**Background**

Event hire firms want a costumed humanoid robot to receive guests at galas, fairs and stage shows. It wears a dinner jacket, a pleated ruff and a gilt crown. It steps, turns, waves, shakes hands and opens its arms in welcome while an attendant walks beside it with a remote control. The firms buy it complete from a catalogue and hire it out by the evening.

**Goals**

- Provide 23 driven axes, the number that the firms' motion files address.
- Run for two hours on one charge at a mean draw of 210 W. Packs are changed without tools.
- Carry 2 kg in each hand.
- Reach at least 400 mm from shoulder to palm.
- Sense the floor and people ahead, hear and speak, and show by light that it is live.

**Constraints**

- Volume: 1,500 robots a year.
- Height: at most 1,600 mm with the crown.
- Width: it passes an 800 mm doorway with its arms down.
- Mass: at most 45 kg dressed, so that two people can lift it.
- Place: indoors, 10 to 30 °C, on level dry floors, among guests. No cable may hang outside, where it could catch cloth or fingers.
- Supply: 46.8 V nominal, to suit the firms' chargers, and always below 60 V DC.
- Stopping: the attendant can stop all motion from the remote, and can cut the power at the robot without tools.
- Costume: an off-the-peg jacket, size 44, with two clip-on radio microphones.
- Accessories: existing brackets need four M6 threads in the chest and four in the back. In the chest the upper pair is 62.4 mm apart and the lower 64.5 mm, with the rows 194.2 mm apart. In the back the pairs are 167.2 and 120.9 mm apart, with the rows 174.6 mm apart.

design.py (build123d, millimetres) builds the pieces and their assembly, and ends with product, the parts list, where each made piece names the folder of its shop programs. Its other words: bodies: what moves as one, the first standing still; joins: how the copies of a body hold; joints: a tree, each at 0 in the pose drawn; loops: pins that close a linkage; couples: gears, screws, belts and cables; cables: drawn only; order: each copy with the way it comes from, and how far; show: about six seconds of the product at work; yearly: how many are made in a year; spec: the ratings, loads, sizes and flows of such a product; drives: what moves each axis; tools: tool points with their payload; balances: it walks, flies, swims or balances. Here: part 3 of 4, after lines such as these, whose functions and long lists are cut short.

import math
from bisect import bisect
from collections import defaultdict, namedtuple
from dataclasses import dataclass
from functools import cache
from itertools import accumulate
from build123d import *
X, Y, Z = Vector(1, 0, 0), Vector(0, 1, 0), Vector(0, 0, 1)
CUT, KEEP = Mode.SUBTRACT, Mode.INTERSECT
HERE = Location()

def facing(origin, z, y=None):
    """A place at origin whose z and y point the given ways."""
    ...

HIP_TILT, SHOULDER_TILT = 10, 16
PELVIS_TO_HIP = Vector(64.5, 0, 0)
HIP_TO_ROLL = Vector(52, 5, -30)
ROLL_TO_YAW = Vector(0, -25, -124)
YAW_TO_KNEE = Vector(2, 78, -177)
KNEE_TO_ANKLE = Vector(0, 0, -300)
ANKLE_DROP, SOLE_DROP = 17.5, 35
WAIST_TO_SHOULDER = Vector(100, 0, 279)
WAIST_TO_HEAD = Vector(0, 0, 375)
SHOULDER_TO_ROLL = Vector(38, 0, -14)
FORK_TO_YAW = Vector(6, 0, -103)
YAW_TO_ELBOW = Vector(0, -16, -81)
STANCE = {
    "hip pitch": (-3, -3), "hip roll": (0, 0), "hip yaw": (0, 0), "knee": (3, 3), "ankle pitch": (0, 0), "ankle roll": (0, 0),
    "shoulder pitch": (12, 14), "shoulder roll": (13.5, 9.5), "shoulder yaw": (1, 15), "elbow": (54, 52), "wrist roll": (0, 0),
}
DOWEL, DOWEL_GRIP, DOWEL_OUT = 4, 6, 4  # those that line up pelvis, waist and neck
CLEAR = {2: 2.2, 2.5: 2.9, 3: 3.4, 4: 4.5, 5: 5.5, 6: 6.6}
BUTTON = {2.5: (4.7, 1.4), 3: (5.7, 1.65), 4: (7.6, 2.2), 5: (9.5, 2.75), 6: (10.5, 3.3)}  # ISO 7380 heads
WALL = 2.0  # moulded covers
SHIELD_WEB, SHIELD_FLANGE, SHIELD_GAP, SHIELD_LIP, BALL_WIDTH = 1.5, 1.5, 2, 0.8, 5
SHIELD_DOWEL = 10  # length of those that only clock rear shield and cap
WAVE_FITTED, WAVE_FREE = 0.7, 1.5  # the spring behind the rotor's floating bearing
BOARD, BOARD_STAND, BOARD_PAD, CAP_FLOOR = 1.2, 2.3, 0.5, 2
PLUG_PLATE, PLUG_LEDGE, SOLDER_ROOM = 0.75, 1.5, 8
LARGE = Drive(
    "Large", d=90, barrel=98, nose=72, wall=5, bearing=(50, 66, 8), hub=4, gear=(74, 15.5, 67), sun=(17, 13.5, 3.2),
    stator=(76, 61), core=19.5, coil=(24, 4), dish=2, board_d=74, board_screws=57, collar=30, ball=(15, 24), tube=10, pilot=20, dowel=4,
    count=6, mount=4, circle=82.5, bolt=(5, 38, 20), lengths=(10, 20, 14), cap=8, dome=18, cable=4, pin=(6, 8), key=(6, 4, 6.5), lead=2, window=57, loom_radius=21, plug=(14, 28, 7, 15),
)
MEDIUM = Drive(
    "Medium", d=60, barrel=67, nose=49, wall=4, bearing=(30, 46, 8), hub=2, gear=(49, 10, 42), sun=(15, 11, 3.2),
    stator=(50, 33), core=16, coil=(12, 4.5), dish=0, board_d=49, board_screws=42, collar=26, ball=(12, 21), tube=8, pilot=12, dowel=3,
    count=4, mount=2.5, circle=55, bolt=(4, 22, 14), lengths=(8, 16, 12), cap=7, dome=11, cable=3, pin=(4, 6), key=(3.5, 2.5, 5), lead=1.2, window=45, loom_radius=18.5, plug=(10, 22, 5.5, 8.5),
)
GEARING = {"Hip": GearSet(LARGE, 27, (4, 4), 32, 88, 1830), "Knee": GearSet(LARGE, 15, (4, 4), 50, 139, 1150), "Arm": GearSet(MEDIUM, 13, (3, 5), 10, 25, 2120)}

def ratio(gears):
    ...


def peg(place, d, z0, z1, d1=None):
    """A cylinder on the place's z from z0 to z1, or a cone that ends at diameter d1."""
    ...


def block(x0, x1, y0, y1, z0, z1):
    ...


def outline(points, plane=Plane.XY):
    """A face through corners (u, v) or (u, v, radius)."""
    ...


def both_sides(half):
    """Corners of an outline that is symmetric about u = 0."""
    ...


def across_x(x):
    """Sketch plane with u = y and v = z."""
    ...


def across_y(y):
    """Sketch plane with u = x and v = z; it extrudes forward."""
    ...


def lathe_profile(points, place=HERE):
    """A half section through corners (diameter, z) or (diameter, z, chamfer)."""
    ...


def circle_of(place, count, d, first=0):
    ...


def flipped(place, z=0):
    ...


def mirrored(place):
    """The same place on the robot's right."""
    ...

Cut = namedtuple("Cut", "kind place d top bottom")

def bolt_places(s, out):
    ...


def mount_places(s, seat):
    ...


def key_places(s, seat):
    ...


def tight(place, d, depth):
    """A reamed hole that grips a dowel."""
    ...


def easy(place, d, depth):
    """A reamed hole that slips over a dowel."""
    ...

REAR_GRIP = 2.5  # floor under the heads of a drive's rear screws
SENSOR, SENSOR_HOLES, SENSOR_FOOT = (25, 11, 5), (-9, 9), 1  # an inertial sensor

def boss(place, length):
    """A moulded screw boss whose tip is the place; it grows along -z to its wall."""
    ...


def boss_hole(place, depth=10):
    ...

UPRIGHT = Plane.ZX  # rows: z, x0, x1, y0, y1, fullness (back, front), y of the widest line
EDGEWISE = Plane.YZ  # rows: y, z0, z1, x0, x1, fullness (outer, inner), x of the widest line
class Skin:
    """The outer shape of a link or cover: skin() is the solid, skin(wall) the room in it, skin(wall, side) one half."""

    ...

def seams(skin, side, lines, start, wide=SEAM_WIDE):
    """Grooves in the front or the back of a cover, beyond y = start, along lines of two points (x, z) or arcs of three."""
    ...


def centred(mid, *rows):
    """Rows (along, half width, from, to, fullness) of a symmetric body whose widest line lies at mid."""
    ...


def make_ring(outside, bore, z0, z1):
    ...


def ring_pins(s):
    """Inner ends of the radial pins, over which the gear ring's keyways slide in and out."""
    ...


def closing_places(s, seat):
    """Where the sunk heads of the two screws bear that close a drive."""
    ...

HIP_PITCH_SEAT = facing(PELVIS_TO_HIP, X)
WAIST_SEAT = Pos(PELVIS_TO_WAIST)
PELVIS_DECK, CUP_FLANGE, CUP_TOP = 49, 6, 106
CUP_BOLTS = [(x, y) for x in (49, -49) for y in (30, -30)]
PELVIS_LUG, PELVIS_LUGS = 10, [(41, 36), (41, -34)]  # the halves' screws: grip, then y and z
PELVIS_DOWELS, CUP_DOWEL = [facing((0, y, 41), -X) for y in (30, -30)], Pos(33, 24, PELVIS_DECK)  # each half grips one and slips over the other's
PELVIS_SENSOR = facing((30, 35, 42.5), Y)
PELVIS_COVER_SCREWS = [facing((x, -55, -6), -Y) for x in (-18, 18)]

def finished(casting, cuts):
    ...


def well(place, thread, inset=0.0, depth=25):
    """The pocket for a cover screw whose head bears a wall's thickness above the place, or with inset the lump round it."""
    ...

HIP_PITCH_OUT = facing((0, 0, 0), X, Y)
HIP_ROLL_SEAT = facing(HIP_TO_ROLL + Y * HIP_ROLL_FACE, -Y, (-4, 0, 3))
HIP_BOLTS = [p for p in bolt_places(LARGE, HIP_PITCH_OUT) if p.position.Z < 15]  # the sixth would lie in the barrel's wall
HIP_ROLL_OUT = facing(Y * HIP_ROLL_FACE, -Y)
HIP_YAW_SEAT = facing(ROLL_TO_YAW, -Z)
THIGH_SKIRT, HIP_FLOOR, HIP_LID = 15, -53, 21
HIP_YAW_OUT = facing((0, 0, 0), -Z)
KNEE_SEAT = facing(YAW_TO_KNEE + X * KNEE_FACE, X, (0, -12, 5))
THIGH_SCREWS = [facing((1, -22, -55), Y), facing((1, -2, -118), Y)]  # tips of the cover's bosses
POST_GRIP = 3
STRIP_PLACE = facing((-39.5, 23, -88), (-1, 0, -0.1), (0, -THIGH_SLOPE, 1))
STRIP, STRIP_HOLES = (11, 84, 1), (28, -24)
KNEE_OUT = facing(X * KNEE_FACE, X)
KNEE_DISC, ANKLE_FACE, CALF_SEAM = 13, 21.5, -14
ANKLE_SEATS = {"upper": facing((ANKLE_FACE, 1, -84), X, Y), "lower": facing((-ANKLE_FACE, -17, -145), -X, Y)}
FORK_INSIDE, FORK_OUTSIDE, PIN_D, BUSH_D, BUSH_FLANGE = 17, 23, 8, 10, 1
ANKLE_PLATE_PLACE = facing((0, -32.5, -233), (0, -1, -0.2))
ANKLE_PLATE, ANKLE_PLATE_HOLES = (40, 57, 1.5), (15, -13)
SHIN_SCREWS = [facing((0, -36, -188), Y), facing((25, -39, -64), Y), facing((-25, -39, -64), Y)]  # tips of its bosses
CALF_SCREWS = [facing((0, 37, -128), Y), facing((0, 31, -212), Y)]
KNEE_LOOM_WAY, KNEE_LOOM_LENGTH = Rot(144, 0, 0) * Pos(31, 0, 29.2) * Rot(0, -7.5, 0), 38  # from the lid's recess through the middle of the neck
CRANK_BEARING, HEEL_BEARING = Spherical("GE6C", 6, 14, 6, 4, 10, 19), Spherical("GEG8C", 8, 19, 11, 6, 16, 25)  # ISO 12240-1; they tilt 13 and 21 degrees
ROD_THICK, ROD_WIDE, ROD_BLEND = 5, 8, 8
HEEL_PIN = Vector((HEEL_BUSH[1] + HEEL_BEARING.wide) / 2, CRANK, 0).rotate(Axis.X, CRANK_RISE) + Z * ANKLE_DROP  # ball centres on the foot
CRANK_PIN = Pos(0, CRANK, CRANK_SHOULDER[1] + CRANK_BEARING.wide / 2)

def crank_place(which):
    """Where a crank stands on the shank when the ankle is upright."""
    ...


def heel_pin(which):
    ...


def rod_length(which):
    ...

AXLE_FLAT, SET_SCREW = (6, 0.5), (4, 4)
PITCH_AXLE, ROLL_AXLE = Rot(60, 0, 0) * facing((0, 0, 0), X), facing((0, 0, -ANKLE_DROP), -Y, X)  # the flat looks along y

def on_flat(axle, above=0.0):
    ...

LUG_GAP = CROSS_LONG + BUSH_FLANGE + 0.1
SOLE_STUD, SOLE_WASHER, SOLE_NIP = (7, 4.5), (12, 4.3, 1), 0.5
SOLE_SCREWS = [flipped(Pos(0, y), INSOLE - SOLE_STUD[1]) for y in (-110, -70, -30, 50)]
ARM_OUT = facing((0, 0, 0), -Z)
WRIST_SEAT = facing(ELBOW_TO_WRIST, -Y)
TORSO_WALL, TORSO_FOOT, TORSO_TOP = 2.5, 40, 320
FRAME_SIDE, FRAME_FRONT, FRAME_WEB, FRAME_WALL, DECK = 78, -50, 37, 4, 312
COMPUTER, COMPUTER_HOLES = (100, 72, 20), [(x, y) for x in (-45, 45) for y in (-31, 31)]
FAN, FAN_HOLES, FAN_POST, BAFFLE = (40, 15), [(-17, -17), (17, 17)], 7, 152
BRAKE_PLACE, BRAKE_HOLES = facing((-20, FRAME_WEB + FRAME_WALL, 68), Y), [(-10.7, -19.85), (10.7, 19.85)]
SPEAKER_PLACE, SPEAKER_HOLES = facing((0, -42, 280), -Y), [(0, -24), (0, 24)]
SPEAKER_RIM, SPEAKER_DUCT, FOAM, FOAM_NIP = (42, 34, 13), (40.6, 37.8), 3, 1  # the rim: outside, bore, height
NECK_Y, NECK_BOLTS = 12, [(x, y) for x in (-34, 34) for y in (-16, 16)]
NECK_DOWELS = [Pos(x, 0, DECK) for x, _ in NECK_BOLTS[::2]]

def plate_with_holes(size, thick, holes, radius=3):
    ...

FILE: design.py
def make_computer():
    with BuildPart() as computer:
        add(plate_with_holes(COMPUTER[:2], 1.6, COMPUTER_HOLES))
        add(block(-39, 39, -32, 32, 1.6, 9))
        add([block(x - 0.6, x + 0.6, -32, 32, 9, COMPUTER[2]) for x in range(-36, 37, 6)])  # fins
    return computer.part


def make_fan():
    """A blower: it draws from its underside and blows along y."""
    size, thick = FAN
    with BuildPart() as fan:
        add(plate_with_holes((size, size), thick, FAN_HOLES))
        add([peg(HERE, size - 3, 1.5, thick - 1), peg(HERE, 26, 0, 1.5), block(-18, 12, 0, size / 2, 1.5, thick - 1)], mode=CUT)
        with BuildSketch(Plane.XY.offset(2)):
            Circle(9)
            with PolarLocations(14, 15):
                Rectangle(5, 1, rotation=25)
        extrude(amount=thick - 3)
    return fan.part


def make_brake_resistor():
    with BuildPart() as resistor:
        extrude(outline(both_sides([(7.5, 0), (7.5, 15, 3)]), across_y(25)), 50)
        with BuildSketch():
            with Locations(BRAKE_HOLES):
                Rectangle(8, 10)
                Circle(1.6, mode=CUT)
        extrude(amount=2)
        add(peg(facing((0, 0, 8), Y), 2, -33, 33))  # terminals
    return resistor.part


def make_inertial_sensor():
    with BuildPart() as sensor:
        add(Pos(0, 0, SENSOR_FOOT) * make_module(*SENSOR[:2], SENSOR[2] - SENSOR_FOOT))
        add([peg(Pos(x, 0), 6, 0, SENSOR_FOOT) for x in SENSOR_HOLES])
        add([peg(Pos(x, 0), 2.6, 0, SENSOR[2]) for x in SENSOR_HOLES], mode=CUT)
    return sensor.part


def make_speaker():
    outside, bore, high = SPEAKER_RIM
    with BuildPart() as speaker:
        add(plate_with_holes((38, 56), 3, SPEAKER_HOLES, 12))
        revolve(lathe_profile([(0, 3), (37, 3), (37, high - 2), (outside, high - 2), (outside, high), (bore, high), (12, high - 4), (0, high - 2)]))
    return speaker.part


def make_module(wide, long, high):
    with BuildPart() as module:
        with BuildSketch():
            RectangleRounded(wide, long, 2)
        extrude(amount=high)
    return module.part


# ---------------------------------------------------------------- neck
NECK_TOP, NECK_FLANGE = WAIST_TO_HEAD.Z, 4
NECK = Skin(UPRIGHT, (TORSO_TOP, -82, 82, -46, 47, 2.5, 0), (325, -77, 77, -43.5, 46.5, 2.5, 1), (332, -58, 58, -33, 44.5, 2.3, 5), (339, -43, 43, -25, 43, 2.1, 9), (350, -32, 32, -18, 41, 2, 11),
            (NECK_TOP, -28, 28, -15, 39, 2, 12), draft=0, count=18)
HEAD_BOLTS = [(x, NECK_Y + 5) for x in (-13, 13)]
DOWEL_SLEEVE = (6, 4.2, 6)  # round each of them, half in the post and half in the head's bracket
NECK_POST_CUTS = [
    *(Cut("drill", Pos(x, y, DECK), CLEAR[4], NECK_FLANGE, -0.5) for x, y in NECK_BOLTS),
    *(easy(p * Pos(0, 0, NECK_FLANGE), DOWEL, NECK_FLANGE) for p in NECK_DOWELS),
    *(c for p in HEAD_BOLTS for c in (Cut("tap", Pos(*p, NECK_TOP), 4, 0, -14), tight(Pos(*p, NECK_TOP), DOWEL_SLEEVE[0], DOWEL_SLEEVE[2] / 2))),
]
NECK_BORE = Pos(0, NECK_Y - 4)
NAPE = (8, 335, 0.5)  # the raised yoke behind: its front and top edges, and its step
# The array floats between two foam pads: one keeps the frame's noise from it, the other seals each microphone to its port
MICROPHONE_PLACE, MICROPHONE_ARRAY, MICROPHONES, MICROPHONE_PORT = Pos(0, -35.5, DECK), (60, 10, 3), (-24, -8, 8, 24), 2


def neck_spigots(play, top):
    """They pass through the neck shell, so that the head's screws clamp metal only."""
    return [peg(place, d + play, NECK_TOP - 4, top) for place, d in ((NECK_BORE, 22.4), *((Pos(*p), 9.6) for p in HEAD_BOLTS))]


@cache
def neck_post_casting():
    with BuildPart() as post:
        with BuildSketch(Plane.XY.offset(DECK)):
            RectangleRounded(82, 58, 8)
        extrude(amount=NECK_FLANGE)
        add(peg(NECK_BORE, 24, DECK, NECK_TOP - WALL))
        add([peg(Pos(x, y), 11, DECK, NECK_TOP - WALL) for x, y in HEAD_BOLTS])
        add(neck_spigots(0, NECK_TOP))
        add(peg(NECK_BORE, 17, DECK, NECK_TOP), mode=CUT)
    return post.part


def make_neck_post():
    return finished(neck_post_casting(), NECK_POST_CUTS)


def make_microphone_array():
    high = MICROPHONE_ARRAY[2]
    with BuildPart() as array:
        add(make_module(*MICROPHONE_ARRAY))
        add([peg(Pos(x, 0), 1, high - 1, high) for x in MICROPHONES], mode=CUT)
    return array.part


def make_microphone_pad():
    with BuildPart() as pad:
        add(make_module(*MICROPHONE_ARRAY[:2], FOAM))
        add([peg(Pos(x, 0), MICROPHONE_PORT + 1, 0, FOAM) for x in MICROPHONES], mode=CUT)
    return pad.part


def microphone_ducts():
    """Their tips, which look down."""
    return [flipped(MICROPHONE_PLACE * Pos(x, 0), 2 * FOAM + MICROPHONE_ARRAY[2] - FOAM_NIP) for x in MICROPHONES]


def make_neck_shell():
    with BuildPart() as neck:
        add(NECK())
        add(NECK(-NAPE[2]) & block(-99, 99, NAPE[0], 99, TORSO_TOP, NAPE[1]))
        add((NECK(WALL) & block(-99, 99, -99, 99, 0, NECK_TOP - WALL)).cut(*(boss(p, 14) for p in microphone_ducts())), mode=CUT)
        add([peg(p, MICROPHONE_PORT + 0.3, 0, -14, MICROPHONE_PORT) for p in microphone_ducts()], mode=CUT)
        add(neck_spigots(0.7, NECK_TOP + 1), mode=CUT)
    return neck.part


# ---------------------------------------------------------------- head; its origin is the top of the neck
HEAD_SEAM, SKULL_BASE, SKULL_BAND, HEAD_TOP = -18, 68, 79, 141
HEAD = Skin(UPRIGHT, *centred(HEAD_SEAM, (-12, 27.5, -53, 10, (2.3, 4)), (14, 38.5, -59, 24, (2.3, 4)), (30, 46, -64, 38, (2.3, 3.8)), (50, 52.5, -69, 56, (2.3, 3.6)),
                              (70, 56, -73, 70, (2.3, 3.4)), (HEAD_TOP, 57, -78, 74, (2.3, 3.2))), start=(12, "z", 0.7), end=(50, "dome"), count=30)
FACE_LINE = [(0, 109), (24, 107), (41, 100), (49, 87), (49.5, 70), (46, 50), (39.5, 30), (30, 12), (17, 0), (0, -4)]  # middle of the light ring, one side
FACE_CENTRE, LIGHT_WIDE = 54, 3.6
RING_BACK = [(-45, -40), (-45, 76), (-61.2, 95), (-61.2, 150)]  # from the side; it steps forward over the camera
LIGHT_BAR, LIGHT_BAR_HEIGHT = [(22, 2.5, 100), (39, 1.2, 1), (39, -1.2, 1), (22, -2.5, 100)], 76  # one half; its ends taper
CAMERA_DIP = 48
CAMERA, CAMERA_HOLES = (90, 25, 25), (-22.5, 22.5)
CAMERA_FRONT = Pos(0, -54, 88.5) * Rot(CAMERA_DIP, 0, 0) * facing((0, 0, 0), -Y)
CAMERA_PLACE, CAMERA_GRIP = CAMERA_FRONT * Pos(0, 0, -CAMERA[2]), 9.5  # its back face, and the bracket under its screws' heads
# The visor is a dish. Its brow lies on the camera's front and has an open slot for it, its rim screens the light ring,
# and under the light bar it is a flat pane that passes the lidar's 905 nm
CAMERA_SLOT, CAMERA_SLOT_HEIGHT, BROW_SEAM = (81, 11), 87.5, 69
VISOR_FACE, VISOR_RIM, BROW_END = -48.5, 1.3, -69
LIDAR_PLACE, LIDAR_HOLES = Pos(0, 10, 109), [(x, y) for x in (-18, 18) for y in (-24, 24)]  # its base, which is on top
LIDAR_PORT, PLUG_ELBOW = facing((0, 32.5, -22), Y), 21  # its M12 socket looks back, and the plug turns so far out
BRACKET_FOOT, SHELF = 7.5, 3
FACE_SCREWS = [facing((x, -52, 122), Y) for x in (-9, 9)]  # tips of its bosses
SKULL_SCREW = facing((0, 54, 115), Y)
HOOP = [(20, 0, 8), (40, 32, 40), (48, 70, 40), (44, 112)], [(15, 6, 8), (33, 34, 40), (41, 70, 40), (37, 109)]  # outside and inside, one half
BRACKET_CUTS = [
    *(c for p in HEAD_BOLTS for c in (Cut("drill", flipped(Pos(*p)), CLEAR[4], 0, -BRACKET_FOOT - 0.5), easy(flipped(Pos(*p)), DOWEL_SLEEVE[0], DOWEL_SLEEVE[2] / 2))),
    Cut("drill", flipped(NECK_BORE), 14, 0, -BRACKET_FOOT - 0.5),
    *(Cut("drill", LIDAR_PLACE * Pos(*h), CLEAR[3], SHELF, -0.5) for h in LIDAR_HOLES),
    *(Cut("drill", Pos(x, y, 109), 8, SHELF, -0.5) for x, y in HEAD_BOLTS),  # for the driver
    *(Cut("drill", CAMERA_PLACE * Pos(x, 0), CLEAR[3], 0, -CAMERA_GRIP - 0.5) for x in CAMERA_HOLES),
    *(Cut("drill", flipped(p), CLEAR[3], 0, -POST_GRIP - 0.5) for p in FACE_SCREWS),
    Cut("tap", SKULL_SCREW, 3, 0, -7.5),
]


@cache
def head_bracket_casting():
    shelf = LIDAR_PLACE.position.Z
    with BuildPart() as bracket:
        extrude(outline(both_sides(HOOP[0]), across_y(-10)), 12)
        extrude(outline(both_sides([*HOOP[1], (37, 120)]), across_y(0)), 30, mode=CUT)
        extrude(outline(both_sides([(19, -14), (18.5, 30, 8)])), BRACKET_FOOT)
        extrude(outline(both_sides([(41, -39), (41, 24), (23, 40, 6)]), Plane.XY.offset(shelf)), SHELF)
        extrude([outline([(-38, shelf + 1), (-32, 102.5), (-22, 91.5), (-8, 91.5), (24, shelf - 2), (24, shelf + 1)], across_x(x)) for x in (-41, 36)], 5)  # gussets under the shelf
        add(CAMERA_PLACE * block(-41, 41, -8, 6, -SHELF, 0) & block(-50, 50, -50, 0, 0, shelf + SHELF))  # the camera's bar
        add([CAMERA_PLACE * block(x - 4, x + 4, -4, 4, -CAMERA_GRIP, 0) for x in CAMERA_HOLES])
        add([peg(p, 10, 0, 42) for p in FACE_SCREWS])
        add([block(p.position.X - 2.5, p.position.X + 2.5, -36, -10, shelf + 1, 119) for p in FACE_SCREWS])
        add(peg(SKULL_SCREW, 8, 0, -70))
        add([peg(p, 6.2, POST_GRIP, 48) for p in FACE_SCREWS], mode=CUT)
    return bracket.part


def make_head_bracket():
    return finished(head_bracket_casting(), BRACKET_CUTS)


@cache
def face_prism(grow, draft=0.6):
    """What lies within the face's outline, grown by so much; it widens to the back by twice the draft."""
    wires = []
    for y, more in ((-90, grow - draft), (HEAD_SEAM - 3, grow + draft)):
        points = [Vector(x * (1 + more / 49.5), y, FACE_CENTRE + (z - FACE_CENTRE) * (1 + more / 56.5)) for x, z in both_sides(FACE_LINE)]
        wires.append(Wire([Edge.make_spline(points, periodic=True, parameters=list(range(len(points) + 1)))]))
    return Solid.make_loft(wires, True)


@cache
def face_shell():
    with BuildPart() as shell:
        add(HEAD(0, -1))
        add(HEAD(WALL, -1).cut(*(boss(p, 30) for p in FACE_SCREWS)), mode=CUT)
    return shell.part


def light_bar_outline():
    return Pos(0, 0, LIGHT_BAR_HEIGHT) * outline(both_sides(LIGHT_BAR), across_y(VISOR_FACE))


def make_face_frame():
    with BuildPart() as frame:
        add(face_shell())
        add(face_prism(LIGHT_WIDE / 2 + 0.2), mode=CUT)
        add([boss_hole(p, 9) for p in FACE_SCREWS], mode=CUT)
    return frame.part


def behind_line(line):
    """All behind a line of points (y, z)."""
    return Solid.extrude(outline([*line, (0, line[-1][1]), (0, line[0][1])], across_x(-100)), X * 200)


def behind_visor(wall=0.0, end=BROW_END):
    """All behind the visor's back, or with its wall behind its face."""
    brow, y, slope = (CAMERA_FRONT * Pos(0, 0, 0.3 + wall)).position, VISOR_FACE + WALL - wall, math.tan(math.radians(CAMERA_DIP))
    return behind_line([(y, -40), *((at, brow.Z + (brow.Y - at) / slope) for at in (y, end)), (end, 150)])


def behind_light_ring():
    return behind_line(RING_BACK)


def make_light_ring():
    with BuildPart() as ring:
        add(HEAD(0, -1))
        add(behind_light_ring(), mode=CUT)
        add(face_prism(LIGHT_WIDE / 2), mode=KEEP)
        add(face_prism(-LIGHT_WIDE / 2), mode=CUT)
    return ring.part


def make_visor():
    inside = -LIGHT_WIDE / 2 - 0.18
    with BuildPart() as visor:
        add(HEAD(0, -1))
        add(face_prism(inside), mode=KEEP)
        add(behind_visor(), mode=CUT)
        add(face_prism(inside - VISOR_RIM, -0.6) - behind_visor(WALL, -95), mode=CUT)
        with BuildSketch(across_y(VISOR_FACE + WALL)):
            with Locations((0, CAMERA_SLOT_HEIGHT)):
                SlotOverall(*CAMERA_SLOT)
        extrude(amount=18, taper=-1, mode=CUT)
        extrude(offset(light_bar_outline(), 0.15, mode=Mode.PRIVATE), -WALL, mode=CUT)
        with BuildSketch(across_y(VISOR_FACE)):
            with Locations((0, BROW_SEAM)):
                SlotOverall(90, 1)
        extrude(amount=-0.5, mode=CUT)
    return visor.part


def make_light_bar():
    with BuildPart() as bar:
        extrude(light_bar_outline(), -WALL)
    return bar.part


def above_skull_base(lift=0.0, slope=1):
    """All above the skull's floor, whose two faces slope for draft."""
    z = SKULL_BASE + lift
    return Solid.extrude(outline([(-30, z - slope), (90, z + slope), (90, 160), (-30, 160)], across_x(-70)), X * 140)


def skull_window():
    """Slot in the skull's floor for the lidar's dome and the bracket."""
    return Solid.extrude(outline(both_sides([(50, -25), (49.5, -8), (25, -8), (24, LIDAR_PLACE.position.Y + 25, 23)]), Plane.XY.offset(60)), Z * 13)


def make_skull():
    with BuildPart() as skull:
        add(HEAD(0, 1))
        add(above_skull_base(), mode=KEEP)
        add(seams(HEAD, 1, [((-70, SKULL_BAND), (70, SKULL_BAND))], HEAD_SEAM - 0.5, 1), mode=CUT)
        add((HEAD(WALL, 1) & above_skull_base(2.6, 3)).cut(well(SKULL_SCREW, 3, WALL)), mode=CUT)
        add([skull_window(), well(SKULL_SCREW, 3)], mode=CUT)
        add(peg(SKULL_SCREW, CLEAR[3], -1, WALL), mode=CUT)
    return skull.part


def make_lidar():
    with BuildPart() as lidar:
        with BuildSketch():
            RectangleRounded(65, 65, 8)
        extrude(amount=-36)
        add(peg(HERE, 44, -36, -38))
        with Locations((0, 0, -38)):
            Sphere(22, arc_size2=0, align=(Align.CENTER, Align.CENTER, Align.MAX))
        add([peg(Pos(*h), 3, 0, -5) for h in LIDAR_HOLES], mode=CUT)
        add(peg(LIDAR_PORT, 12, 0, 8))
    return lidar.part


def make_lidar_plug():
    """Angled M12, moulded on its lead. The lead is threaded down the neck with its small end first."""
    with BuildPart() as plug:
        revolve(lathe_profile([(0, 8.5), (12, 8.5), (12, 1.5), (14.5, 1.5), (14.5, 12), (12, 12), (12, PLUG_ELBOW + 5, 2), (0, PLUG_ELBOW + 5)]))
        add(peg(facing((0, 0, PLUG_ELBOW), -X), 8, 0, 16, 6))
    return plug.part


def make_camera():
    with BuildPart() as camera:
        with BuildSketch():
            SlotOverall(*CAMERA[:2])
        extrude(amount=CAMERA[2])
        fillet(camera.edges().group_by(Axis.Z)[-1], 3)
        add([peg(Pos(x, 0), 9, CAMERA[2] - 1, CAMERA[2]) for x in (-32, -17, 4, 33)], mode=CUT)  # lenses and projector
        add([peg(Pos(x, 0), 3, 0, 4) for x in CAMERA_HOLES], mode=CUT)
    return camera.part


LED_STRIP = (3, 2)  # width and depth; its black jacket keeps the light out of the head and the camera


def make_led_strip():
    """It lies on the back of the light ring, all the way round, and shines into it."""
    wide, deep = LED_STRIP
    with BuildPart() as strip:
        add(face_prism(wide / 2))
        add(face_prism(-wide / 2), mode=CUT)
        add(behind_light_ring(), mode=KEEP)
        add(Pos(0, deep) * behind_light_ring(), mode=CUT)
    return strip.part


def make_bar_strip():
    """It lies on the back of the light bar."""
    wide, deep = LED_STRIP
    with BuildPart() as strip:
        with BuildSketch(across_y(VISOR_FACE + WALL)):
            with Locations((0, LIGHT_BAR_HEIGHT)):
                Rectangle(2 * LIGHT_BAR[1][0], wide)
        extrude(amount=-deep)
    return strip.part


# ---------------------------------------------------------------- crown
# Its points stand near eye height, so they are of rubber and end blunt
CROWN_D, CROWN_SHEET, CROWN_POINTS, CROWN_BAND = 52, 3, 8, 13
CROWN_HIGH = 128
CROWN_PLACE = Pos(WAIST_TO_HEAD) * Pos(0, -14, HEAD_TOP - 1.5)
CROWN_GAP = [(4.5, CROWN_BAND), (6.5, 20), (1.5, 30), (3, 46), (6, 74), (7, 112), (6.2, 119), (7.5, CROWN_HIGH + 0.5)]  # half of the gap between two points
CROWN_EYES = [  # openwork in points and band: one half, and its place from gap to gap
    *((eye, 0.5) for eye in ([(0, 20), (3, 31), (0, 52)], [(0, 56), (1.5, 62), (0, 72)])),
    *(([(0, z - 1.3), (0.9, z), (0, z + 1.3)], 0.5 + side * (86 - z) / 200) for z in range(30, 51, 5) for side in (1, -1)),
    *(([(0, 3), (2, 6.5), (0, 10)], k / 6) for k in (1, 3, 5)),
]


def make_crown():
    with BuildPart() as crown:
        add(make_ring(CROWN_D, CROWN_D - 2 * CROWN_SHEET, 0, CROWN_HIGH))
        windows = [(outline(both_sides(half), across_y(5 - CROWN_D / 2)), turn) for half, turn in ((CROWN_GAP, 0), *CROWN_EYES)]
        extrude([Rot(0, 0, (k + turn) * 360 / CROWN_POINTS) * face for face, turn in windows for k in range(CROWN_POINTS)], 6, mode=CUT)
    return crown.part


def make_crown_pad():
    """Self-adhesive foam, drawn as it lies on the skull."""
    with BuildPart() as pad:
        add(peg(HERE, CROWN_D - 2 * CROWN_SHEET - 0.1, -6, 3))
        add(CROWN_PLACE.inverse() * Pos(WAIST_TO_HEAD) * HEAD(), mode=CUT)
    return pad.part


# ---------------------------------------------------------------- the stance: where each link stands
# joint, the link it sits on, the link it moves, its origin there, its axis, its range from upright
CHAIN = [
    ("hip pitch", "pelvis", "hip", Pos(PELVIS_TO_HIP) * Rot(-HIP_TILT, 0, 0), X, (-154, 154)),
    ("hip roll", "hip", "upper thigh", Pos(HIP_TO_ROLL), -Y, (-30, 170)),
    ("hip yaw", "upper thigh", "thigh", Pos(ROLL_TO_YAW), Z, (-158, 158)),
    ("knee", "thigh", "shank", Pos(YAW_TO_KNEE) * Rot(HIP_TILT, 0, 0), X, (0, 165)),
    ("ankle pitch", "shank", "cross", Pos(KNEE_TO_ANKLE), X, (-50, 30)),
    ("ankle roll", "cross", "foot", Pos(0, 0, -ANKLE_DROP), -Y, (-15, 15)),
    ("shoulder pitch", "torso", "shoulder", Pos(WAIST_TO_SHOULDER) * Rot(0, -SHOULDER_TILT, 0), X, (-177, 153)),
    ("shoulder roll", "shoulder", "fork", Pos(SHOULDER_TO_ROLL) * Rot(0, SHOULDER_TILT, 0), -Y, (-91, 129)),
    ("shoulder yaw", "fork", "upper arm", Pos(FORK_TO_YAW), Z, (-150, 150)),
    ("elbow", "upper arm", "elbow link", Pos(YAW_TO_ELBOW), X, (-60, 120)),
    ("wrist roll", "elbow link", "forearm", WRIST_SEAT * ARM_OUT.inverse() * Rot(0, 0, 180), -Z, (-113, 113)),
]
WAIST_RANGE = (-155, 155)
SIDES = ("left", "right")


@dataclass
class Link:
    name: str
    frame: Location
    right: bool = False

    def at(self, local=HERE):
        return mirrored(self.frame * local) if self.right else self.frame * local

    def unhanded(self, local=HERE):
        """The frame of a piece that is the same on both sides."""
        return Link(self.name, self.at(local))

    def point(self, *p, on=HERE):
        return [round(v, 3) for v in self.at(on * Pos(*p)).position]


def links_of(side, height):
    links = {"pelvis": Link("pelvis", Pos(0, 0, height)), "torso": Link("torso", Pos(0, 0, height) * WAIST_SEAT)}
    for joint, parent, child, origin, axis, _ in CHAIN:
        turn = Location((0, 0, 0), tuple(axis), STANCE[joint][SIDES.index(side)])
        links[child] = Link(f"{side} {child}", links[parent].frame * origin * turn, side == "right")
    return links


PELVIS_HEIGHT = SOLE_DROP - links_of("left", 0)["foot"].frame.position.Z
LINKS = {side: links_of(side, PELVIS_HEIGHT) for side in SIDES}
pelvis, torso = LINKS["left"]["pelvis"], LINKS["left"]["torso"]

# ---------------------------------------------------------------- costume, drawn as it hangs; the jacket's origin is the torso's
CLOTH, SATIN = 2.0, 2.0
JACKET = Skin(UPRIGHT, (-352, -164, 167, -136, 84, (4, 7), -65), (-280, -171, 172, -134, 88, (4, 7), -60), (-205, -173, 174, -117, 92, (4.5, 7), -36), (-125, -174, 178, -96, 94, (4.2, 6), -18),
              (-30, -150, 162, -90, 90, 3.2, -25), (70, -138, 148, -91, 92, (2.6, 3), -42), (180, -128, 138, -96, 94, (2.6, 3), -48), (255, -140, 150, -94, 92, (2.6, 3), -35),
              (304, -182, 182, -88, 86, 3, -12), (335, -163, 163, -76, 80, 2.6, -4), (352, -112, 126, -64, 74, 2.4, 2), (372, -50, 92, -44, 68, 2.2, 10), draft=0, count=30)
JACKET_V = [(-38, 400), (-48, 340), (-43, 290), (-33, 190, 300), (-4, 50, 300), (15, -55), (50, 50, 300), (78, 190, 300), (94, 300), (94, 345), (84, 400)]
JACKET_CUTAWAY = [(11, -162), (-12, -254, 150), (-58, -329, 70), (-200, -320), (-200, -400), (200, -400), (200, -338), (76, -345, 30), (31, -306, 90)]
JACKET_HEM = [(-125, -360), (-20, -310, 100), (40, -235, 60), (120, -225), (120, -400), (-125, -400)]  # seen from the side
LAPELS = [(-100, 400), (-104, 200, 300), (-98, 80, 200), (-50, -12, 200), (9, -110), (60, -30, 200), (126, 70, 200), (133, 290), (128, 400)]
COLLAR_FOOT = 354
POCKETS = [[(-164, -112), (-85, -120), (-85, -158, 8), (-164, -150, 8)], [(166, -118), (92, -126), (92, -164, 8), (166, -156, 8)]]
# Sleeves: along the limb, radius, and how far the fold lies out and forward
UPPER_FOLDS = [(-196, 60, 6, 2), (-172, 61, 7, 3), (-148, 59, 7, 3), (-120, 59, 11, 5), (-84, 55, 9, 2), (-44, 56, 10, 0), (44, 55, 9, 0)]
LOWER_FOLDS = [(-230, 37, 2, 0), (-213, 46, 5, 2), (-196, 42, 1, -1), (-178, 51, 4, 3), (-160, 47, -1, 0), (-140, 54, 3, -3), (-120, 50, 0, 2), (-96, 56, 1, -2), (-52, 55, 3, 3), (54, 53, 4, 8)]
UPPER_SLEEVE = Skin(UPRIGHT, *((z, x - r, x + r, -f - r - 5, -f + r + 5, 2.3) for z, r, x, f in UPPER_FOLDS), end=(30, "dome"), draft=0, count=26)
LOWER_SLEEVE = Skin(EDGEWISE, *((y, f - r - 10, f + r - 10, x - r, x + r, 2.1) for y, r, x, f in LOWER_FOLDS), end=(52, "dome"), draft=0, count=34)


def on_torso(side, link):
    """Where a link of the left pattern stands in the torso's frame."""
    return torso.frame.inverse() * LINKS[side][link].frame


def worn(side, link, shape):
    placed = on_torso(side, link) * shape
    return placed.mirror(Plane.YZ) if side == "right" else placed


def jacket_front(corners):
    return Solid.extrude(outline(corners, across_y(-4)), Y * -150)


def make_jacket():
    with BuildPart() as jacket:
        add(JACKET())
        add(JACKET(CLOTH), mode=CUT)
        add([jacket_front(JACKET_V), jacket_front(JACKET_CUTAWAY)], mode=CUT)
        extrude(outline(JACKET_HEM, across_x(-220)), 440, mode=CUT)
        add([worn(side, "fork", UPPER_SLEEVE(CLOTH / 2)) for side in SIDES], mode=CUT)
    return jacket.part


@cache
def satin_layer():
    with BuildPart() as layer:
        add(JACKET(-SATIN))
        add(JACKET(-0.05), mode=CUT)
    return layer.part


def make_lapels():
    with BuildPart() as lapels:
        add(satin_layer())
        add(jacket_front(LAPELS).fuse(block(-150, 180, -10, 120, COLLAR_FOOT, 401)), mode=KEEP)
        add(jacket_front(JACKET_V), mode=CUT)
    return lapels.part


def make_pocket_flap(side):
    with BuildPart() as flap:
        add(satin_layer())
        add(Pos(0, -30) * jacket_front(POCKETS[side == "left"]), mode=KEEP)
    return flap.part


def make_upper_sleeve(side):
    with BuildPart() as sleeve:
        add(worn(side, "fork", UPPER_SLEEVE()))
        add(worn(side, "fork", UPPER_SLEEVE(CLOTH)), mode=CUT)
        add(JACKET(), mode=CUT)
        add(worn(side, "elbow link", LOWER_SLEEVE(CLOTH / 2)), mode=CUT)
    return sleeve.solids().sort_by(SortBy.VOLUME)[-1]


def make_lower_sleeve(side):
    with BuildPart() as sleeve:
        add(worn(side, "elbow link", LOWER_SLEEVE()))
        add(worn(side, "elbow link", LOWER_SLEEVE(CLOTH)), mode=CUT)
        add(worn(side, "fork", UPPER_SLEEVE()), mode=CUT)
        add(JACKET(), mode=CUT)
    return sleeve.solids().sort_by(SortBy.VOLUME)[-1]


CLIP_HEIGHT = 316

def make_lapel_microphone(side):
    """A radio microphone on its spring clip; the left one wears a fur windshield."""
    x, long, edge, way = (114, 30, 93.5, 1) if side == "left" else (-56, 20, -45.1, -1)
    strip = lambda x0, x1: block(*sorted((edge + way * x0, edge + way * x1)), -120, 0, CLIP_HEIGHT - 4, CLIP_HEIGHT + 4)
    with BuildPart() as clip:
        add(strip(-1, 16) & JACKET(-SATIN - 1))
        add(JACKET(CLOTH + 1), mode=CUT)
        add((strip(0, 17) & JACKET(-SATIN - 0.02)) - JACKET(CLOTH + 0.02), mode=CUT)
    with BuildPart() as microphone:
        with BuildSketch(across_y(-55)):
            with Locations((x, CLIP_HEIGHT)):
                RectangleRounded(long, 18, 4)
        extrude(amount=42)
        fillet(microphone.edges().group_by(Axis.Y)[0], 3)
        if side == "left":
            with Locations((x - 22, -98, CLIP_HEIGHT)):
                Sphere(16)
        add(JACKET(-SATIN - 0.5), mode=CUT)
        add(clip.part)
    return microphone.part


RUFF_PLACE, PLEATS = Pos(21, -24, 334) * Rot(18, 0, 0), 30
RUFF = [(-20, 60, 3), (-12, 71, 7), (0, 72, 8), (10, 64, 6), (17, 46, 3)]  # height, radius, depth of the pleats


def make_ruff():
    with BuildPart() as ruff:
        for z, r, pleat in RUFF:
            with BuildSketch(Plane(RUFF_PLACE).offset(z)):
                Polygon(*((X * (r - pleat * (k % 2))).rotate(Axis.Z, 180 * k / PLEATS) for k in range(2 * PLEATS)), align=None)
        loft(ruled=True)
        extrude(outline([(120, TORSO_TOP + 2), (-47, TORSO_TOP + 2), (-59, 311), (-69, 295), (-79, 265), (120, 265)], across_x(-120)), 240, mode=CUT)  # it lies on the chest
        add(NECK(), mode=CUT)
    return ruff.solids().sort_by(SortBy.VOLUME)[-1]


# ================================================================ copies, joins, joints and the order of assembly
PLACES, BODIES = defaultdict(list), defaultdict(list, pelvis=[])
JOINS, JOINTS, COUPLES, LOOPS, DRIVES, CABLES, ORDER = [], [], [], [], [], [], []


def put(piece, link, local=HERE, body=None):
    PLACES[piece].append(link.at(local))
    copy = f"{piece}-{len(PLACES[piece])}"
    BODIES[body or link.name].append(copy)
    return copy


def copy_at(piece, link, local):
    return f"{piece}-{[(p.position - link.at(local).position).length < 0.01 for p in PLACES[piece]].index(True) + 1}"


def way(link, local, sign=1):
    return [round(sign * v, 6) for v in Plane(link.at(local)).z_dir]


def step(copies, link, local, travel):
    """They come in down the place's z, or up it if the travel is negative."""
    return {"put": [copies] if isinstance(copies, str) else copies, "from": way(link, local, math.copysign(1, travel)), "travel": abs(travel)}


def group(name, first, *steps):
    ORDER.append({"group": name, "steps": [{"put": [first]}, *steps]})
    return "@" + name


def screws(piece, link, places, travel=30):
    """Machine screws go in with medium threadlocker."""
    return step([put(piece, link, p) for p in places], link, places[0], travel)


def lifted(places, z):
    return [p * Pos(0, 0, z) for p in places]


UP, FRONT, OUTWARD = HERE, facing((0, 0, 0), -Y), facing((0, 0, 0), X)
# Most amps from the supply, and in a phase. The motors are wound so that top speed takes about nine tenths of the voltage, and
# peak torque, through gears of 92 % efficiency, the whole phase current; the bridge steps down, and the supply carries only the power. Peak torque is had at low speed.
VOLTS, AMPS, TORQUE_PER_AMP = 46.8, {LARGE: (20, 85), MEDIUM: (8, 28)}, {LARGE: 0.066, MEDIUM: 0.063}


def build_drive(joint, gear, parent, seat, child, out, by_cap=False):
    """One drive, built aside and cold from the back of its housing. Gives the group, and its stator and rotor.
    by_cap: it sits on its cap, through which its rear dowels reach into the link; else it has two more in its face."""
    s = GEARING[gear].drive
    spin = f"{joint} rotor"
    fixed = lambda piece, local=HERE: put(f"{s.name} {piece}", parent, seat * local)
    fast = lambda piece, local=HERE: put(f"{s.name} {piece}", parent, seat * local, spin)
    slow = lambda piece, local=HERE: put(f"{s.name} {piece}", child, out * local)
    ends = (flipped(HERE, s.gear_back), Pos(0, 0, s.shield_back))
    housing, cap, stator, race = fixed("housing"), fixed("cap"), fixed("stator"), fixed("roller outer ring")
    shields = [fixed("front shield", ends[0]), fixed("rear shield", ends[1])]
    balls = [[fixed("ball outer ring", p), fast("ball inner ring", p)] for p in lifted([ends[0], ends[1] * Pos(0, 0, WAVE_FITTED)], SHIELD_LIP)]
    spring, pad = fixed("wave spring", ends[1]), fixed("board pad", Pos(0, 0, s.board_front))
    shaft, rotor, rotor_magnet = fast("rotor shaft"), fast("rotor"), fast("rotor magnet")
    flange, inner, tube, magnet = slow("flange"), slow("roller inner ring"), slow("cable tube"), slow("output magnet")
    dowel = slow("dowel", Pos(0, s.bolt[1] / 2, s.dowel - s.dowel_length))
    ring, sun, carrier = put(f"{gear} gear ring", parent, seat), put(f"{gear} gear sun", parent, seat, spin), put(f"{gear} gear carrier", child, out)
    board_place = flipped(HERE, s.board_front)
    board = fixed("driver board", board_place)
    pins, liner = [(fixed("ring pin", p), seat * p) for p in ring_pins(s)], slow("cable grommet")
    pressed = [*((pin, housing) for pin, _ in pins), (liner, tube), (race, housing), (ring, housing), (inner, flange), (dowel, flange), (sun, shaft),
               (balls[0][0], shields[0]), *((ball[1], shaft) for ball in balls)]
    bonded = [(shields[0], housing), (stator, housing), (rotor, shaft), (rotor_magnet, shaft), (tube, flange), (magnet, tube)]
    JOINS.extend([[*pair, "press"] for pair in pressed] + [[*pair, "glue"] for pair in bonded] + [[stator, board, "solder"]])
    axis = next(j["axis"] for j in JOINTS if j["name"] == joint)
    JOINTS.append({"name": spin, "type": "hinge", "on": parent.name, "moves": spin, "at": parent.point(0, 0, s.gear_back, on=seat), "axis": axis})
    COUPLES.append({"follows": spin, "drive": joint, "ratio": ratio(GEARING[gear]), "between": [sun, carrier], "unit": True})
    behind = lambda copies: step(copies, parent, seat, -70)
    ahead = lambda copies: step(copies, parent, seat, 30)
    spindle = group(spin, shaft, behind(rotor), ahead(balls[0]), behind(balls[1]), ahead(sun))  # the sun is pressed on here, and turned into mesh as the spindle goes in
    keyed = lambda face, depth, length: dowels(parent, key_places(s, face), housing, f"Dowel {s.mount}x{length:g}", depth)
    keys = [keyed(flipped(seat, s.shield_back), s.key[2], s.key[2] + s.shield_back - s.end + s.key[1] if by_cap else SHIELD_DOWEL)]
    if not by_cap:
        keys.append(keyed(seat * Pos(0, 0, s.face), s.key[0], s.key[0] + s.key[1]))
    return group(
        f"{joint} drive", housing, *keys, behind([race, inner]), *(step(pin, parent, p, 20) for pin, p in pins), behind([ring, carrier]),
        ahead(flange), ahead(dowel), behind(shields[0]), behind(stator), behind(spindle), behind(spring), behind(shields[1]), behind(rotor_magnet), behind(tube),
        behind(pad), behind(board), screws("Screw M2x5", parent, circle_of(seat * board_place * Pos(0, 0, BOARD), 2, s.board_screws)), behind(magnet), ahead(liner),
        behind(cap), screws(f"Screw M{s.mount}x{s.lengths[2]}", parent.unhanded(seat), closing_places(s, HERE)),
    ), [stator, rotor]


def rate(joint, gear, motor, times=1.0, **more):
    *_, rated, peak, speed = GEARING[gear]
    DRIVES.append({"joint": joint, "by": motor, "rated": rated * times, "peak": peak * times, "speed": speed, "brake": False, **more})


def driven(joint, gear, parent, seat, child, out, by_cap=False):
    drive, motor = build_drive(joint, gear, parent, seat, child, out, by_cap)
    rate(joint, gear, motor)
    return drive


def cap_screws(s, link, seat, grip, count=None, well_depth=6):
    return screws(f"Screw M{s.mount}x{s.lengths[1]}", link, mount_places(s, flipped(seat, s.end - grip))[:count], s.lengths[1] + well_depth)


def dowels(link, places, holder, piece="Dowel 4x10", depth=DOWEL_GRIP):
    """Dowels pressed so deep into their holder, at places on its face."""
    pins = [put(piece, link, p) for p in lifted(places, -depth)]
    JOINS.extend([pin, holder, "press"] for pin in pins)
    return step(pins, link, places[0], 20)


def nose_first(s, drive, link, seat):
    """Steps that seat a drive from behind and screw it to the wall in front."""
    heads = mount_places(s, seat * Pos(0, 0, -1.2 - BUTTON[s.mount][1]))
    return [step(drive, link, seat, -80), screws(f"Screw M{s.mount}x{s.lengths[0]}", link, heads, 20)]


def cap_first(s, drive, link, seat, count=None):
    return [step(drive, link, seat, 80), cap_screws(s, link, seat, REAR_GRIP, count)]


def domed(s, link, seat):
    return [step(put(f"{s.name} dome", link, flipped(seat, s.end)), link, seat, -30), cap_screws(s, link, seat, WALL, well_depth=s.dome)]


def bolted(s, what, link, out, places=None):
    """Steps that set a link on an output's pilot and dowel, and screw it to the carrier."""
    return [step(what, link, out, 40), screws(f"Screw M{s.bolt[0]}x{s.bolt[2]}", link, lifted(places or bolt_places(s, out), s.wall), 110 if places else 28)]


def grommet(piece, link, place, holder, travel=10):
    copy = put(piece, link, place)
    JOINS.append([copy, holder, "press"])
    return step(copy, link, place, travel)


def bonded_on(piece, link, place, holder, travel=20):
    copy = put(piece, link, place)
    JOINS.append([copy, holder, "glue"])
    return step(copy, link, place, travel)


# ---------------------------------------------------------------- looms: a 48 V pair and an RS-485 pair of thin-walled PTFE wire for 200 C, twisted into a round bundle
# Each is soldered into its driver and potted there with silicone, so no live metal lies open. Every second drive of a limb has its cap open to the hand,
# under a dome or lid, and two short tails with sockets. The drives between these sit blind and bring the long looms. A long loom is threaded once its links
# are bolted together, with bare crimp contacts on staggered ends, which then click into the plug's housing; so do those of the shoulder roll's tails.
# The ankles' loom gets its contacts once it has passed its grommet. The plugs at the power board are soldered on once their looms have come up through the waist.
# A leg's loom is unbound through the waist and behind the ankle drives, where its two power wires and its bus pair lie side by side.
# Ties and slack are left undrawn
# Each power wire is rated above its branch's fuse: AWG 14, 36 A, down to the ankles; AWG 18, 14 A and 1.5 across, in the arms and to the waist.
LEG_LOOM, ARM_LOOM = 4.6, 3.2  # over the whole bundle; the bus wires, AWG 28, lie in the two clefts between the power wires
LEG_WIRE, BUS_PAIR, BRAKE_WIRE = 2.2, 1.4, 1.75  # over the insulation
LOOM, GAUGE = {LARGE: LEG_LOOM, MEDIUM: ARM_LOOM}, {LARGE: 14, MEDIUM: 18}
FUSES = {"leg": 30, "arm": 10, "waist": 10}
POWER_PAD, BUS_PAD = (1.8, 0.5), (0.9, 2.1)  # on a driver: to either side of a loom's end, and further out or further in
UNBOUND = {1: (LEG_WIRE, "red rubber"), 0: (BUS_PAIR, "black rubber"), -1: (LEG_WIRE, "black rubber")}  # plus, bus and minus
SHANK_PLUG = facing((0.5, -47.1, -100), (0, -1, 0.076))  # between the two ankle drives, on the spine under the shin cover


def cable(d, *runs, finish="black rubber"):
    CABLES.append({"d": d, "finish": finish, "through": [point for run in runs for point in run]})


def twin_lead(*runs):
    """A red and a black wire side by side."""
    for finish, shift in (("red rubber", 0.25), ("black rubber", -0.25)):
        CABLES.append({"d": 0.8, "finish": finish, "through": [[name, [round(v + shift, 2) for v in at]] for run in runs for name, at in run]})


def via(link, *points, on=HERE):
    return [[link.name, link.point(*p, on=on)] for p in points]


def terminal(s, side=1):
    """Where a loom ends on a driver: on its +y or its -y side."""
    return 0, side * s.loom_radius, s.board_back - 0.5


def wire_end(s, pole, side=1):
    """Where a power wire or the bus pair of an unbound loom ends on a driver."""
    x, y, z = terminal(s, side)
    return x + side * pole * POWER_PAD[0], y + side * (POWER_PAD[1] if pole else -BUS_PAD[1]), z


def behind_ankle_drive(link, seat, side, *points):
    """From the bundle's end at the first point, the wires run flat between an ankle drive's cap and the cover. Gives that end."""
    start, level = (*points[0], MEDIUM.end + 3), MEDIUM.end - LEG_WIRE / 2 - 0.4
    for pole, (d, finish) in UNBOUND.items():
        hand = -pole if link.right else pole
        x, y, z = wire_end(MEDIUM, hand, side)
        flat = [(u + 1.3 * x, v, level) for u, v in points[1:]]
        cable(d, via(link, (start[0] + x / 2, *start[1:]), *flat, (x, y, MEDIUM.end + 1.5), (x, y, z), on=seat), finish=finish)
    return via(link, start, on=seat)


def plug_end(s, x, y, beyond=0.0, inward=0.0):
    """A point at, or beyond, one end of one of the two plugs on a drive's cap."""
    _, long, high, apart = s.plug
    return x * (apart - inward), y * (long / 2 + beyond), s.end - high / 2


def plated(s, link, seat):
    return bonded_on(f"{s.name} plug plate", link, flipped(seat, s.end + PLUG_PLATE), copy_at(f"{s.name} cap", link, seat))


def plugged(s, link, seat):
    """The steps that plug both looms to a drive's tails and stick the plugs to its plate."""
    plate = copy_at(f"{s.name} plug plate", link, flipped(seat, s.end + PLUG_PLATE))
    for side in (1, -1):
        cable(LOOM[s], via(link, plug_end(s, side, -side), plug_end(s, side, -side, 4), (side * s.plug[3] / 2, -side * (s.loom_radius + 0.5), s.end - LOOM[s]),
                           (0, -side * s.loom_radius, s.end - 0.5), terminal(s, -side), on=seat))
    return [bonded_on(f"{s.name} loom plug", link, p, plate) for p in circle_of(flipped(seat, s.end), 2, 2 * s.plug[3])]


def beside(s, link, seat, start):
    """A loom that runs back along the channel beside a drive and over its cap to the first plug."""
    r, over = s.cable_way - 1, s.end - LOOM[s] / 2 - 1.2
    return via(link, (0, r, s.end + start), (0, r, s.end + 2), (0, r - 1.2, over + 1.1), (0.5, r - 6, over), plug_end(s, 1, 1, 5, 1), plug_end(s, 1, 1), on=seat)


def through(s, parent, seat, child, out, *start):
    """A loom that comes from these points and passes a drive's cable tube to the next link."""
    return via(parent, *start, (0, -0.5, s.board_back - 3.5), (0, 0, s.shield_back + 3), on=seat) + via(child, (0, 0, -6), (0, 0, 2), on=out)


def onward(s, *joint):
    """From a blind drive's own driver."""
    over = s.board_back - 4 - LOOM[s] / 2
    return through(s, *joint, terminal(s, -1), (0, 3 - s.loom_radius, over + 1), (0, -11, over + 0.2), (0, -5, over))


def from_plug(s, *joint):
    """From a drive's second plug, in a bight that takes up the joint's twist."""
    apart = s.plug[3]
    return through(s, *joint, *(plug_end(s, -1, -1, beyond, inward * apart) for beyond, inward in ((0, 0), (3.5, 0.1), (5.5, 0.4), (2, 0.75))), (-0.5, -5, s.end - LOOM[s]))


# ---------------------------------------------------------------- pelvis and waist
JOINTS.append({"name": "waist yaw", "type": "hinge", "on": "pelvis", "moves": "torso", "at": torso.point(0, 0, 0), "axis": [0, 0, 1], "range": list(WAIST_RANGE)})
for side, links in LINKS.items():
    for joint, parent, child, _, axis, ends in CHAIN:
        JOINTS.append({
            "name": f"{side} {joint}", "type": "hinge", "on": links[parent].name, "moves": links[child].name, "at": links[child].point(0, 0, 0),
            "axis": way(links[child], facing((0, 0, 0), axis), -1 if side == "right" else 1), "range": [end - STANCE[joint][SIDES.index(side)] for end in ends],
        })

HALVES = {side: Link("pelvis", pelvis.frame * Rot(0, 0, 180 * k)) for k, side in enumerate(SIDES)}


def inertial_sensor(link, place):
    return [step(put("Inertial sensor", link, place), link, place, 20), screws("Screw M2.5x8", link, [place * Pos(x, 0, SENSOR[2]) for x in SENSOR_HOLES])]


def build_pelvis():
    halves = []
    for side, half in HALVES.items():
        drive = driven(f"{side} hip pitch", "Hip", half, HIP_PITCH_SEAT, LINKS[side]["hip"], HIP_PITCH_OUT)
        casting = put("Pelvis half", half)
        halves.append(group(f"{side} pelvis half", casting, dowels(half, PELVIS_DOWELS[:1], casting), dowels(half, [CUP_DOWEL], casting), *nose_first(LARGE, drive, half, HIP_PITCH_SEAT)))
    drive = driven("waist yaw", "Hip", pelvis, WAIST_SEAT, torso, HERE, by_cap=True)
    waist = group("waist", put("Waist cup", pelvis), *cap_first(LARGE, drive, pelvis, WAIST_SEAT))
    return [
        {"put": [halves[0]]}, step(halves[1], pelvis, OUTWARD, -40),
        *(screws("Screw M4x20", half, [facing((PELVIS_LUG, y, z), X) for y, z in PELVIS_LUGS], 70) for half in HALVES.values()),
        step(waist, pelvis, UP, 40), screws("Screw M5x12", pelvis, [Pos(x, y, PELVIS_DECK + CUP_FLANGE - 0.5) for x, y in CUP_BOLTS], 70),
        *inertial_sensor(pelvis, PELVIS_SENSOR),
        *(s for half in HALVES.values() for s in (step(put("Pelvis cover", half), half, FRONT, 80), screws("Screw M3x8", half, lifted(PELVIS_COVER_SCREWS, WALL)))),
    ]


# ---------------------------------------------------------------- legs
def build_ankle_drive(side, which):
    """A calf drive with its crank and rod. Gives its motor, the steps that seat it and the steps that link it to the foot."""
    shank, foot, seat = LINKS[side]["shank"], LINKS[side]["foot"], ANKLE_SEATS[which]
    crank = Link(f"{side} {which} crank", shank.frame * crank_place(which), shank.right)
    top, bottom = (crank.frame * CRANK_PIN).position, (foot.frame * heel_pin(which)).position
    rod = Link(f"{side} {which} rod", facing(bottom, top - bottom, Plane(shank.frame).x_dir) * facing((0, 0, 0), Y), shank.right)
    JOINTS.append({"name": crank.name, "type": "hinge", "on": shank.name, "moves": crank.name, "at": crank.point(0, 0, 0), "axis": way(crank, HERE)})
    JOINTS.append({"name": rod.name, "type": "ball", "on": crank.name, "moves": rod.name, "at": crank.point(0, 0, 0, on=CRANK_PIN), "axis": way(crank, HERE)})
    LOOPS.append({"type": "ball", "between": [rod.name, foot.name], "at": foot.point(0, 0, 0, on=heel_pin(which)), "axis": way(foot, OUTWARD)})
    drive, motor = build_drive(crank.name, "Arm", shank, seat, crank, HERE)
    bar = put("Long rod" if which == "upper" else "Short rod", rod, Pos(0, 0, -ROD_THICK / 2))
    bearings = [[put(f"{end} bearing ring", rod, Pos(0, y)), put(f"{end} bearing ball", *pin)]
                for end, y, pin in (("Heel", 0, (foot, heel_pin(which))), ("Crank", rod_length(which), (crank, CRANK_PIN)))]
    JOINS.extend([ring, bar, "press"] for ring, _ in bearings)
    link = group(rod.name, bar, *(step(bearing, rod, UP, 20) for bearing in bearings))
    return (
        motor,
        [*nose_first(MEDIUM, drive, shank, seat), *bolted(MEDIUM, put("Crank", crank), crank, HERE)],
        [{"put": [link], "path": [way(crank, HERE, CRANK_BEARING.wide), way(shank, UP, 12), way(crank, HERE, 30)]},
         screws("Screw M4x10", crank, lifted([CRANK_PIN], CRANK_BEARING.wide / 2))],
    )


def build_shank(side):
    shank, cross, foot = LINKS[side]["shank"], LINKS[side]["cross"].unhanded(), LINKS[side]["foot"]
    frame, plate, spider = put(f"{side.title()} shank", shank), put("Foot", foot), put("Ankle cross", cross)
    sole, shoe = put("Sole", foot), put("Shoe", foot)
    sleeve, heel = (put(piece, foot, facing((0, HEEL_PIN.Y, HEEL_PIN.Z), X)) for piece in ("Heel bush", "Heel pin"))
    lugs = [facing((0, sign * LUG_GAP, 0), Y * -sign) for sign in (1, -1)]
    struts = [facing(KNEE_TO_ANKLE + X * sign * FORK_INSIDE, X * -sign) for sign in (1, -1)]
    roll_bushes, pitch_bushes = [put("Bush", foot, p) for p in lugs], [put("Bush", shank, p) for p in struts]
    roll_pin, pitch_pin = put("Roll pin", cross, ROLL_AXLE), put("Pitch pin", cross, PITCH_AXLE)
    locked = lambda axle: screws("Set screw M4x4", cross, [on_flat(axle, SET_SCREW[1])], 15)
    JOINS.extend([*([b, plate, "press"] for b in (*roll_bushes, sleeve)), *([b, frame, "press"] for b in pitch_bushes), [shoe, sole, "glue"]])
    shod = group(foot.name, plate, *({"put": [b], "path": [way(foot, p, 8), way(foot, UP, 40)]} for b, p in zip(roll_bushes, lugs)),
                 step(spider, foot, UP, 40), step(roll_pin, foot, FRONT, -90), locked(ROLL_AXLE), step(sleeve, foot, OUTWARD, 50), step(sole, foot, UP, -20),
                 screws("Sole washer", foot, SOLE_SCREWS), screws("Screw M4x10", foot, lifted(SOLE_SCREWS, SOLE_WASHER[2])), step(shoe, foot, UP, 70))
    (upper, seat_upper, link_upper), (lower, seat_lower, link_lower) = (build_ankle_drive(side, which) for which in ANKLE_SEATS)
    rate(f"{side} ankle pitch", "Arm", upper, 2, **{"with": f"{side} ankle roll"})  # both motors drive both ankle axes; one is listed for each
    rate(f"{side} ankle roll", "Arm", lower, 1.4, **{"with": f"{side} ankle pitch"})
    return group(
        shank.name, frame, *({"put": [b], "path": [way(shank, p, 8), way(shank, UP, -30)]} for b, p in zip(pitch_bushes, struts)), *seat_upper, *seat_lower,
        grommet("Loom grommet", shank, KNEE_LOOM_WAY, frame, KNEE_LOOM_LENGTH + 10), bonded_on("Large loom plug", shank, SHANK_PLUG, frame),
        step(shod, shank, UP, -50), step(pitch_pin, shank, OUTWARD, 70), locked(PITCH_AXLE), *link_upper, *link_lower,
        step(heel, foot, OUTWARD, 70), *(screws("Screw M5x8", foot, lifted([heel_pin(which)], HEEL_BEARING.wide / 2)) for which in ANKLE_SEATS),
        step(put("Ankle plate", shank, ANKLE_PLATE_PLACE), shank, ANKLE_PLATE_PLACE, 20),
        screws("Screw M3x8", shank, [ANKLE_PLATE_PLACE * Pos(0, v, ANKLE_PLATE[2]) for v in ANKLE_PLATE_HOLES], 15),
    )


def build_leg(side):
    hip, upper, thigh, shank = (LINKS[side][name] for name in ("hip", "upper thigh", "thigh", "shank"))
    hip_link, upper_link = put(f"{side.title()} hip link", hip), put("Upper thigh", upper)
    roll = driven(f"{side} hip roll", "Knee", hip, HIP_ROLL_SEAT, upper, HIP_ROLL_OUT)
    yaw = driven(f"{side} hip yaw", "Hip", upper, HIP_YAW_SEAT, thigh, HIP_YAW_OUT, by_cap=True)
    knee = driven(f"{side} knee", "Knee", thigh, KNEE_SEAT, shank, KNEE_OUT)
    upper_group = group(upper.name, upper_link, *cap_first(LARGE, yaw, upper, HIP_YAW_SEAT, 4))
    thigh_group = group(thigh.name, put(f"{side.title()} thigh", thigh), *nose_first(LARGE, knee, thigh, KNEE_SEAT), plated(LARGE, thigh, KNEE_SEAT),
                        step(put("Thigh strip", thigh, STRIP_PLACE), thigh, STRIP_PLACE, 30), screws("Screw M3x6", thigh, [STRIP_PLACE * Pos(0, v, STRIP[2]) for v in STRIP_HOLES]))
    top, low = ANKLE_SEATS.values()
    cable(LEG_LOOM, onward(LARGE, HALVES[side], HIP_PITCH_SEAT, hip, HIP_PITCH_OUT), via(hip, (10, 2.5, -0.5)), beside(LARGE, hip, HIP_ROLL_SEAT, 18))
    cable(LEG_LOOM, from_plug(LARGE, hip, HIP_ROLL_SEAT, upper, HIP_ROLL_OUT), via(upper, (0, -47, -3), (0, -50, -14), (0, -50.5, -30), (1, -51.5, -48), (3, -49.5, -57.5), (7, -41, -60.5), (9, -24, -61)),
          via(upper, (-2, 16, LARGE.end - 1.5), terminal(LARGE), on=HIP_YAW_SEAT))
    cable(LEG_LOOM, onward(LARGE, upper, HIP_YAW_SEAT, thigh, HIP_YAW_OUT), via(thigh, (-2, 2, -20), (-12, 14, -70), (-8, 26, -135), (-7.5, 28, -149), (-9, 30.5, -156), (-12.5, 33.5, -158.5)), beside(LARGE, thigh, KNEE_SEAT, 18))
    cable(LEG_LOOM, from_plug(LARGE, thigh, KNEE_SEAT, shank, KNEE_OUT), via(shank, (31.6, -4.5, -2), (32.2, -13, -6.5), (32.4, -17, -12), (32, -16.8, -17), (31, -16, -21.2)),
          via(shank, *((0, 0, along) for along in (1, 10, 28, KNEE_LOOM_LENGTH - 1, KNEE_LOOM_LENGTH + 4)), on=KNEE_LOOM_WAY),
          via(shank, (21, -45.5, -57.5), (10, -45.5, -54.5), (-4, -43.5, -52), (-18, -39, -53.5)),
          behind_ankle_drive(shank, top, 1, (-26, -31), (-21, -23.5), (-12, -7), (-3, 8), (-0.5, 14.5)))
    ends = [via(shank, *((0, side * (LARGE.plug[1] / 2 + beyond), LARGE.plug[2] / 2) for beyond in (0, 4)), on=SHANK_PLUG) for side in (1, -1)]
    cable(LEG_LOOM, ends[0], via(shank, (-6, -49, -76), (-18, -47, -78)), behind_ankle_drive(shank, top, -1, (0, -39), (0, -31), (0, -23)))
    cable(LEG_LOOM, ends[1], via(shank, (8, -52.3, -124), (20, -49.5, -121)), behind_ankle_drive(shank, low, 1, (30, -25.5), (24, -18), (13, -3), (3, 9), (0.5, 14.5)))
    return [
        *bolted(LARGE, hip_link, hip, HIP_PITCH_OUT, HIP_BOLTS), *nose_first(LARGE, roll, hip, HIP_ROLL_SEAT), plated(LARGE, hip, HIP_ROLL_SEAT),
        bonded_on("Hip band", hip, facing(HIP_TO_ROLL - Y * 5.5, (4, 0, 1), Y), hip_link),
        *bolted(LARGE, upper_group, upper, HIP_ROLL_OUT), *plugged(LARGE, hip, HIP_ROLL_SEAT), *domed(LARGE, hip, HIP_ROLL_SEAT),
        bonded_on("Large lid", upper, HIP_ROLL_OUT * Pos(0, 0, HIP_LID), upper_link),
        *bolted(LARGE, thigh_group, thigh, HIP_YAW_OUT),
        step(put(f"{side.title()} thigh cover", thigh), thigh, FRONT, 90), screws("Tapping screw", thigh, lifted(THIGH_SCREWS, POST_GRIP), 80),
        *bolted(LARGE, build_shank(side), shank, KNEE_OUT), *plugged(LARGE, thigh, KNEE_SEAT), *domed(LARGE, thigh, KNEE_SEAT),
        bonded_on("Large lid", shank, KNEE_OUT * Pos(0, 0, KNEE_DISC), f"{side.title()} shank-1"),
        step(put("Shin cover", shank), shank, FRONT, 70), screws("Tapping screw", shank, lifted(SHIN_SCREWS[:2], POST_GRIP), 90),
        step(put("Calf cover", shank), shank, FRONT, -80), screws("Screw M3x8", shank, lifted(CALF_SCREWS, WALL)),
    ]


# ---------------------------------------------------------------- torso and head
# The power board's sockets: x, y on the board
POWER_SOCKETS = {"battery": (-26, 23), "right leg": (-26, -23), "left leg": (25, -23), "right arm": (2, 24), "left arm": (27, 24), "computer": (0, -24), "waist": (-11, -14), "head": (-2, 9), "brake": (-39, 7)}
XT60_PIN, LEG_BUS_SOCKET = 3.6, 13  # from the middle of an XT60 socket to its pins, and to a leg's bus socket
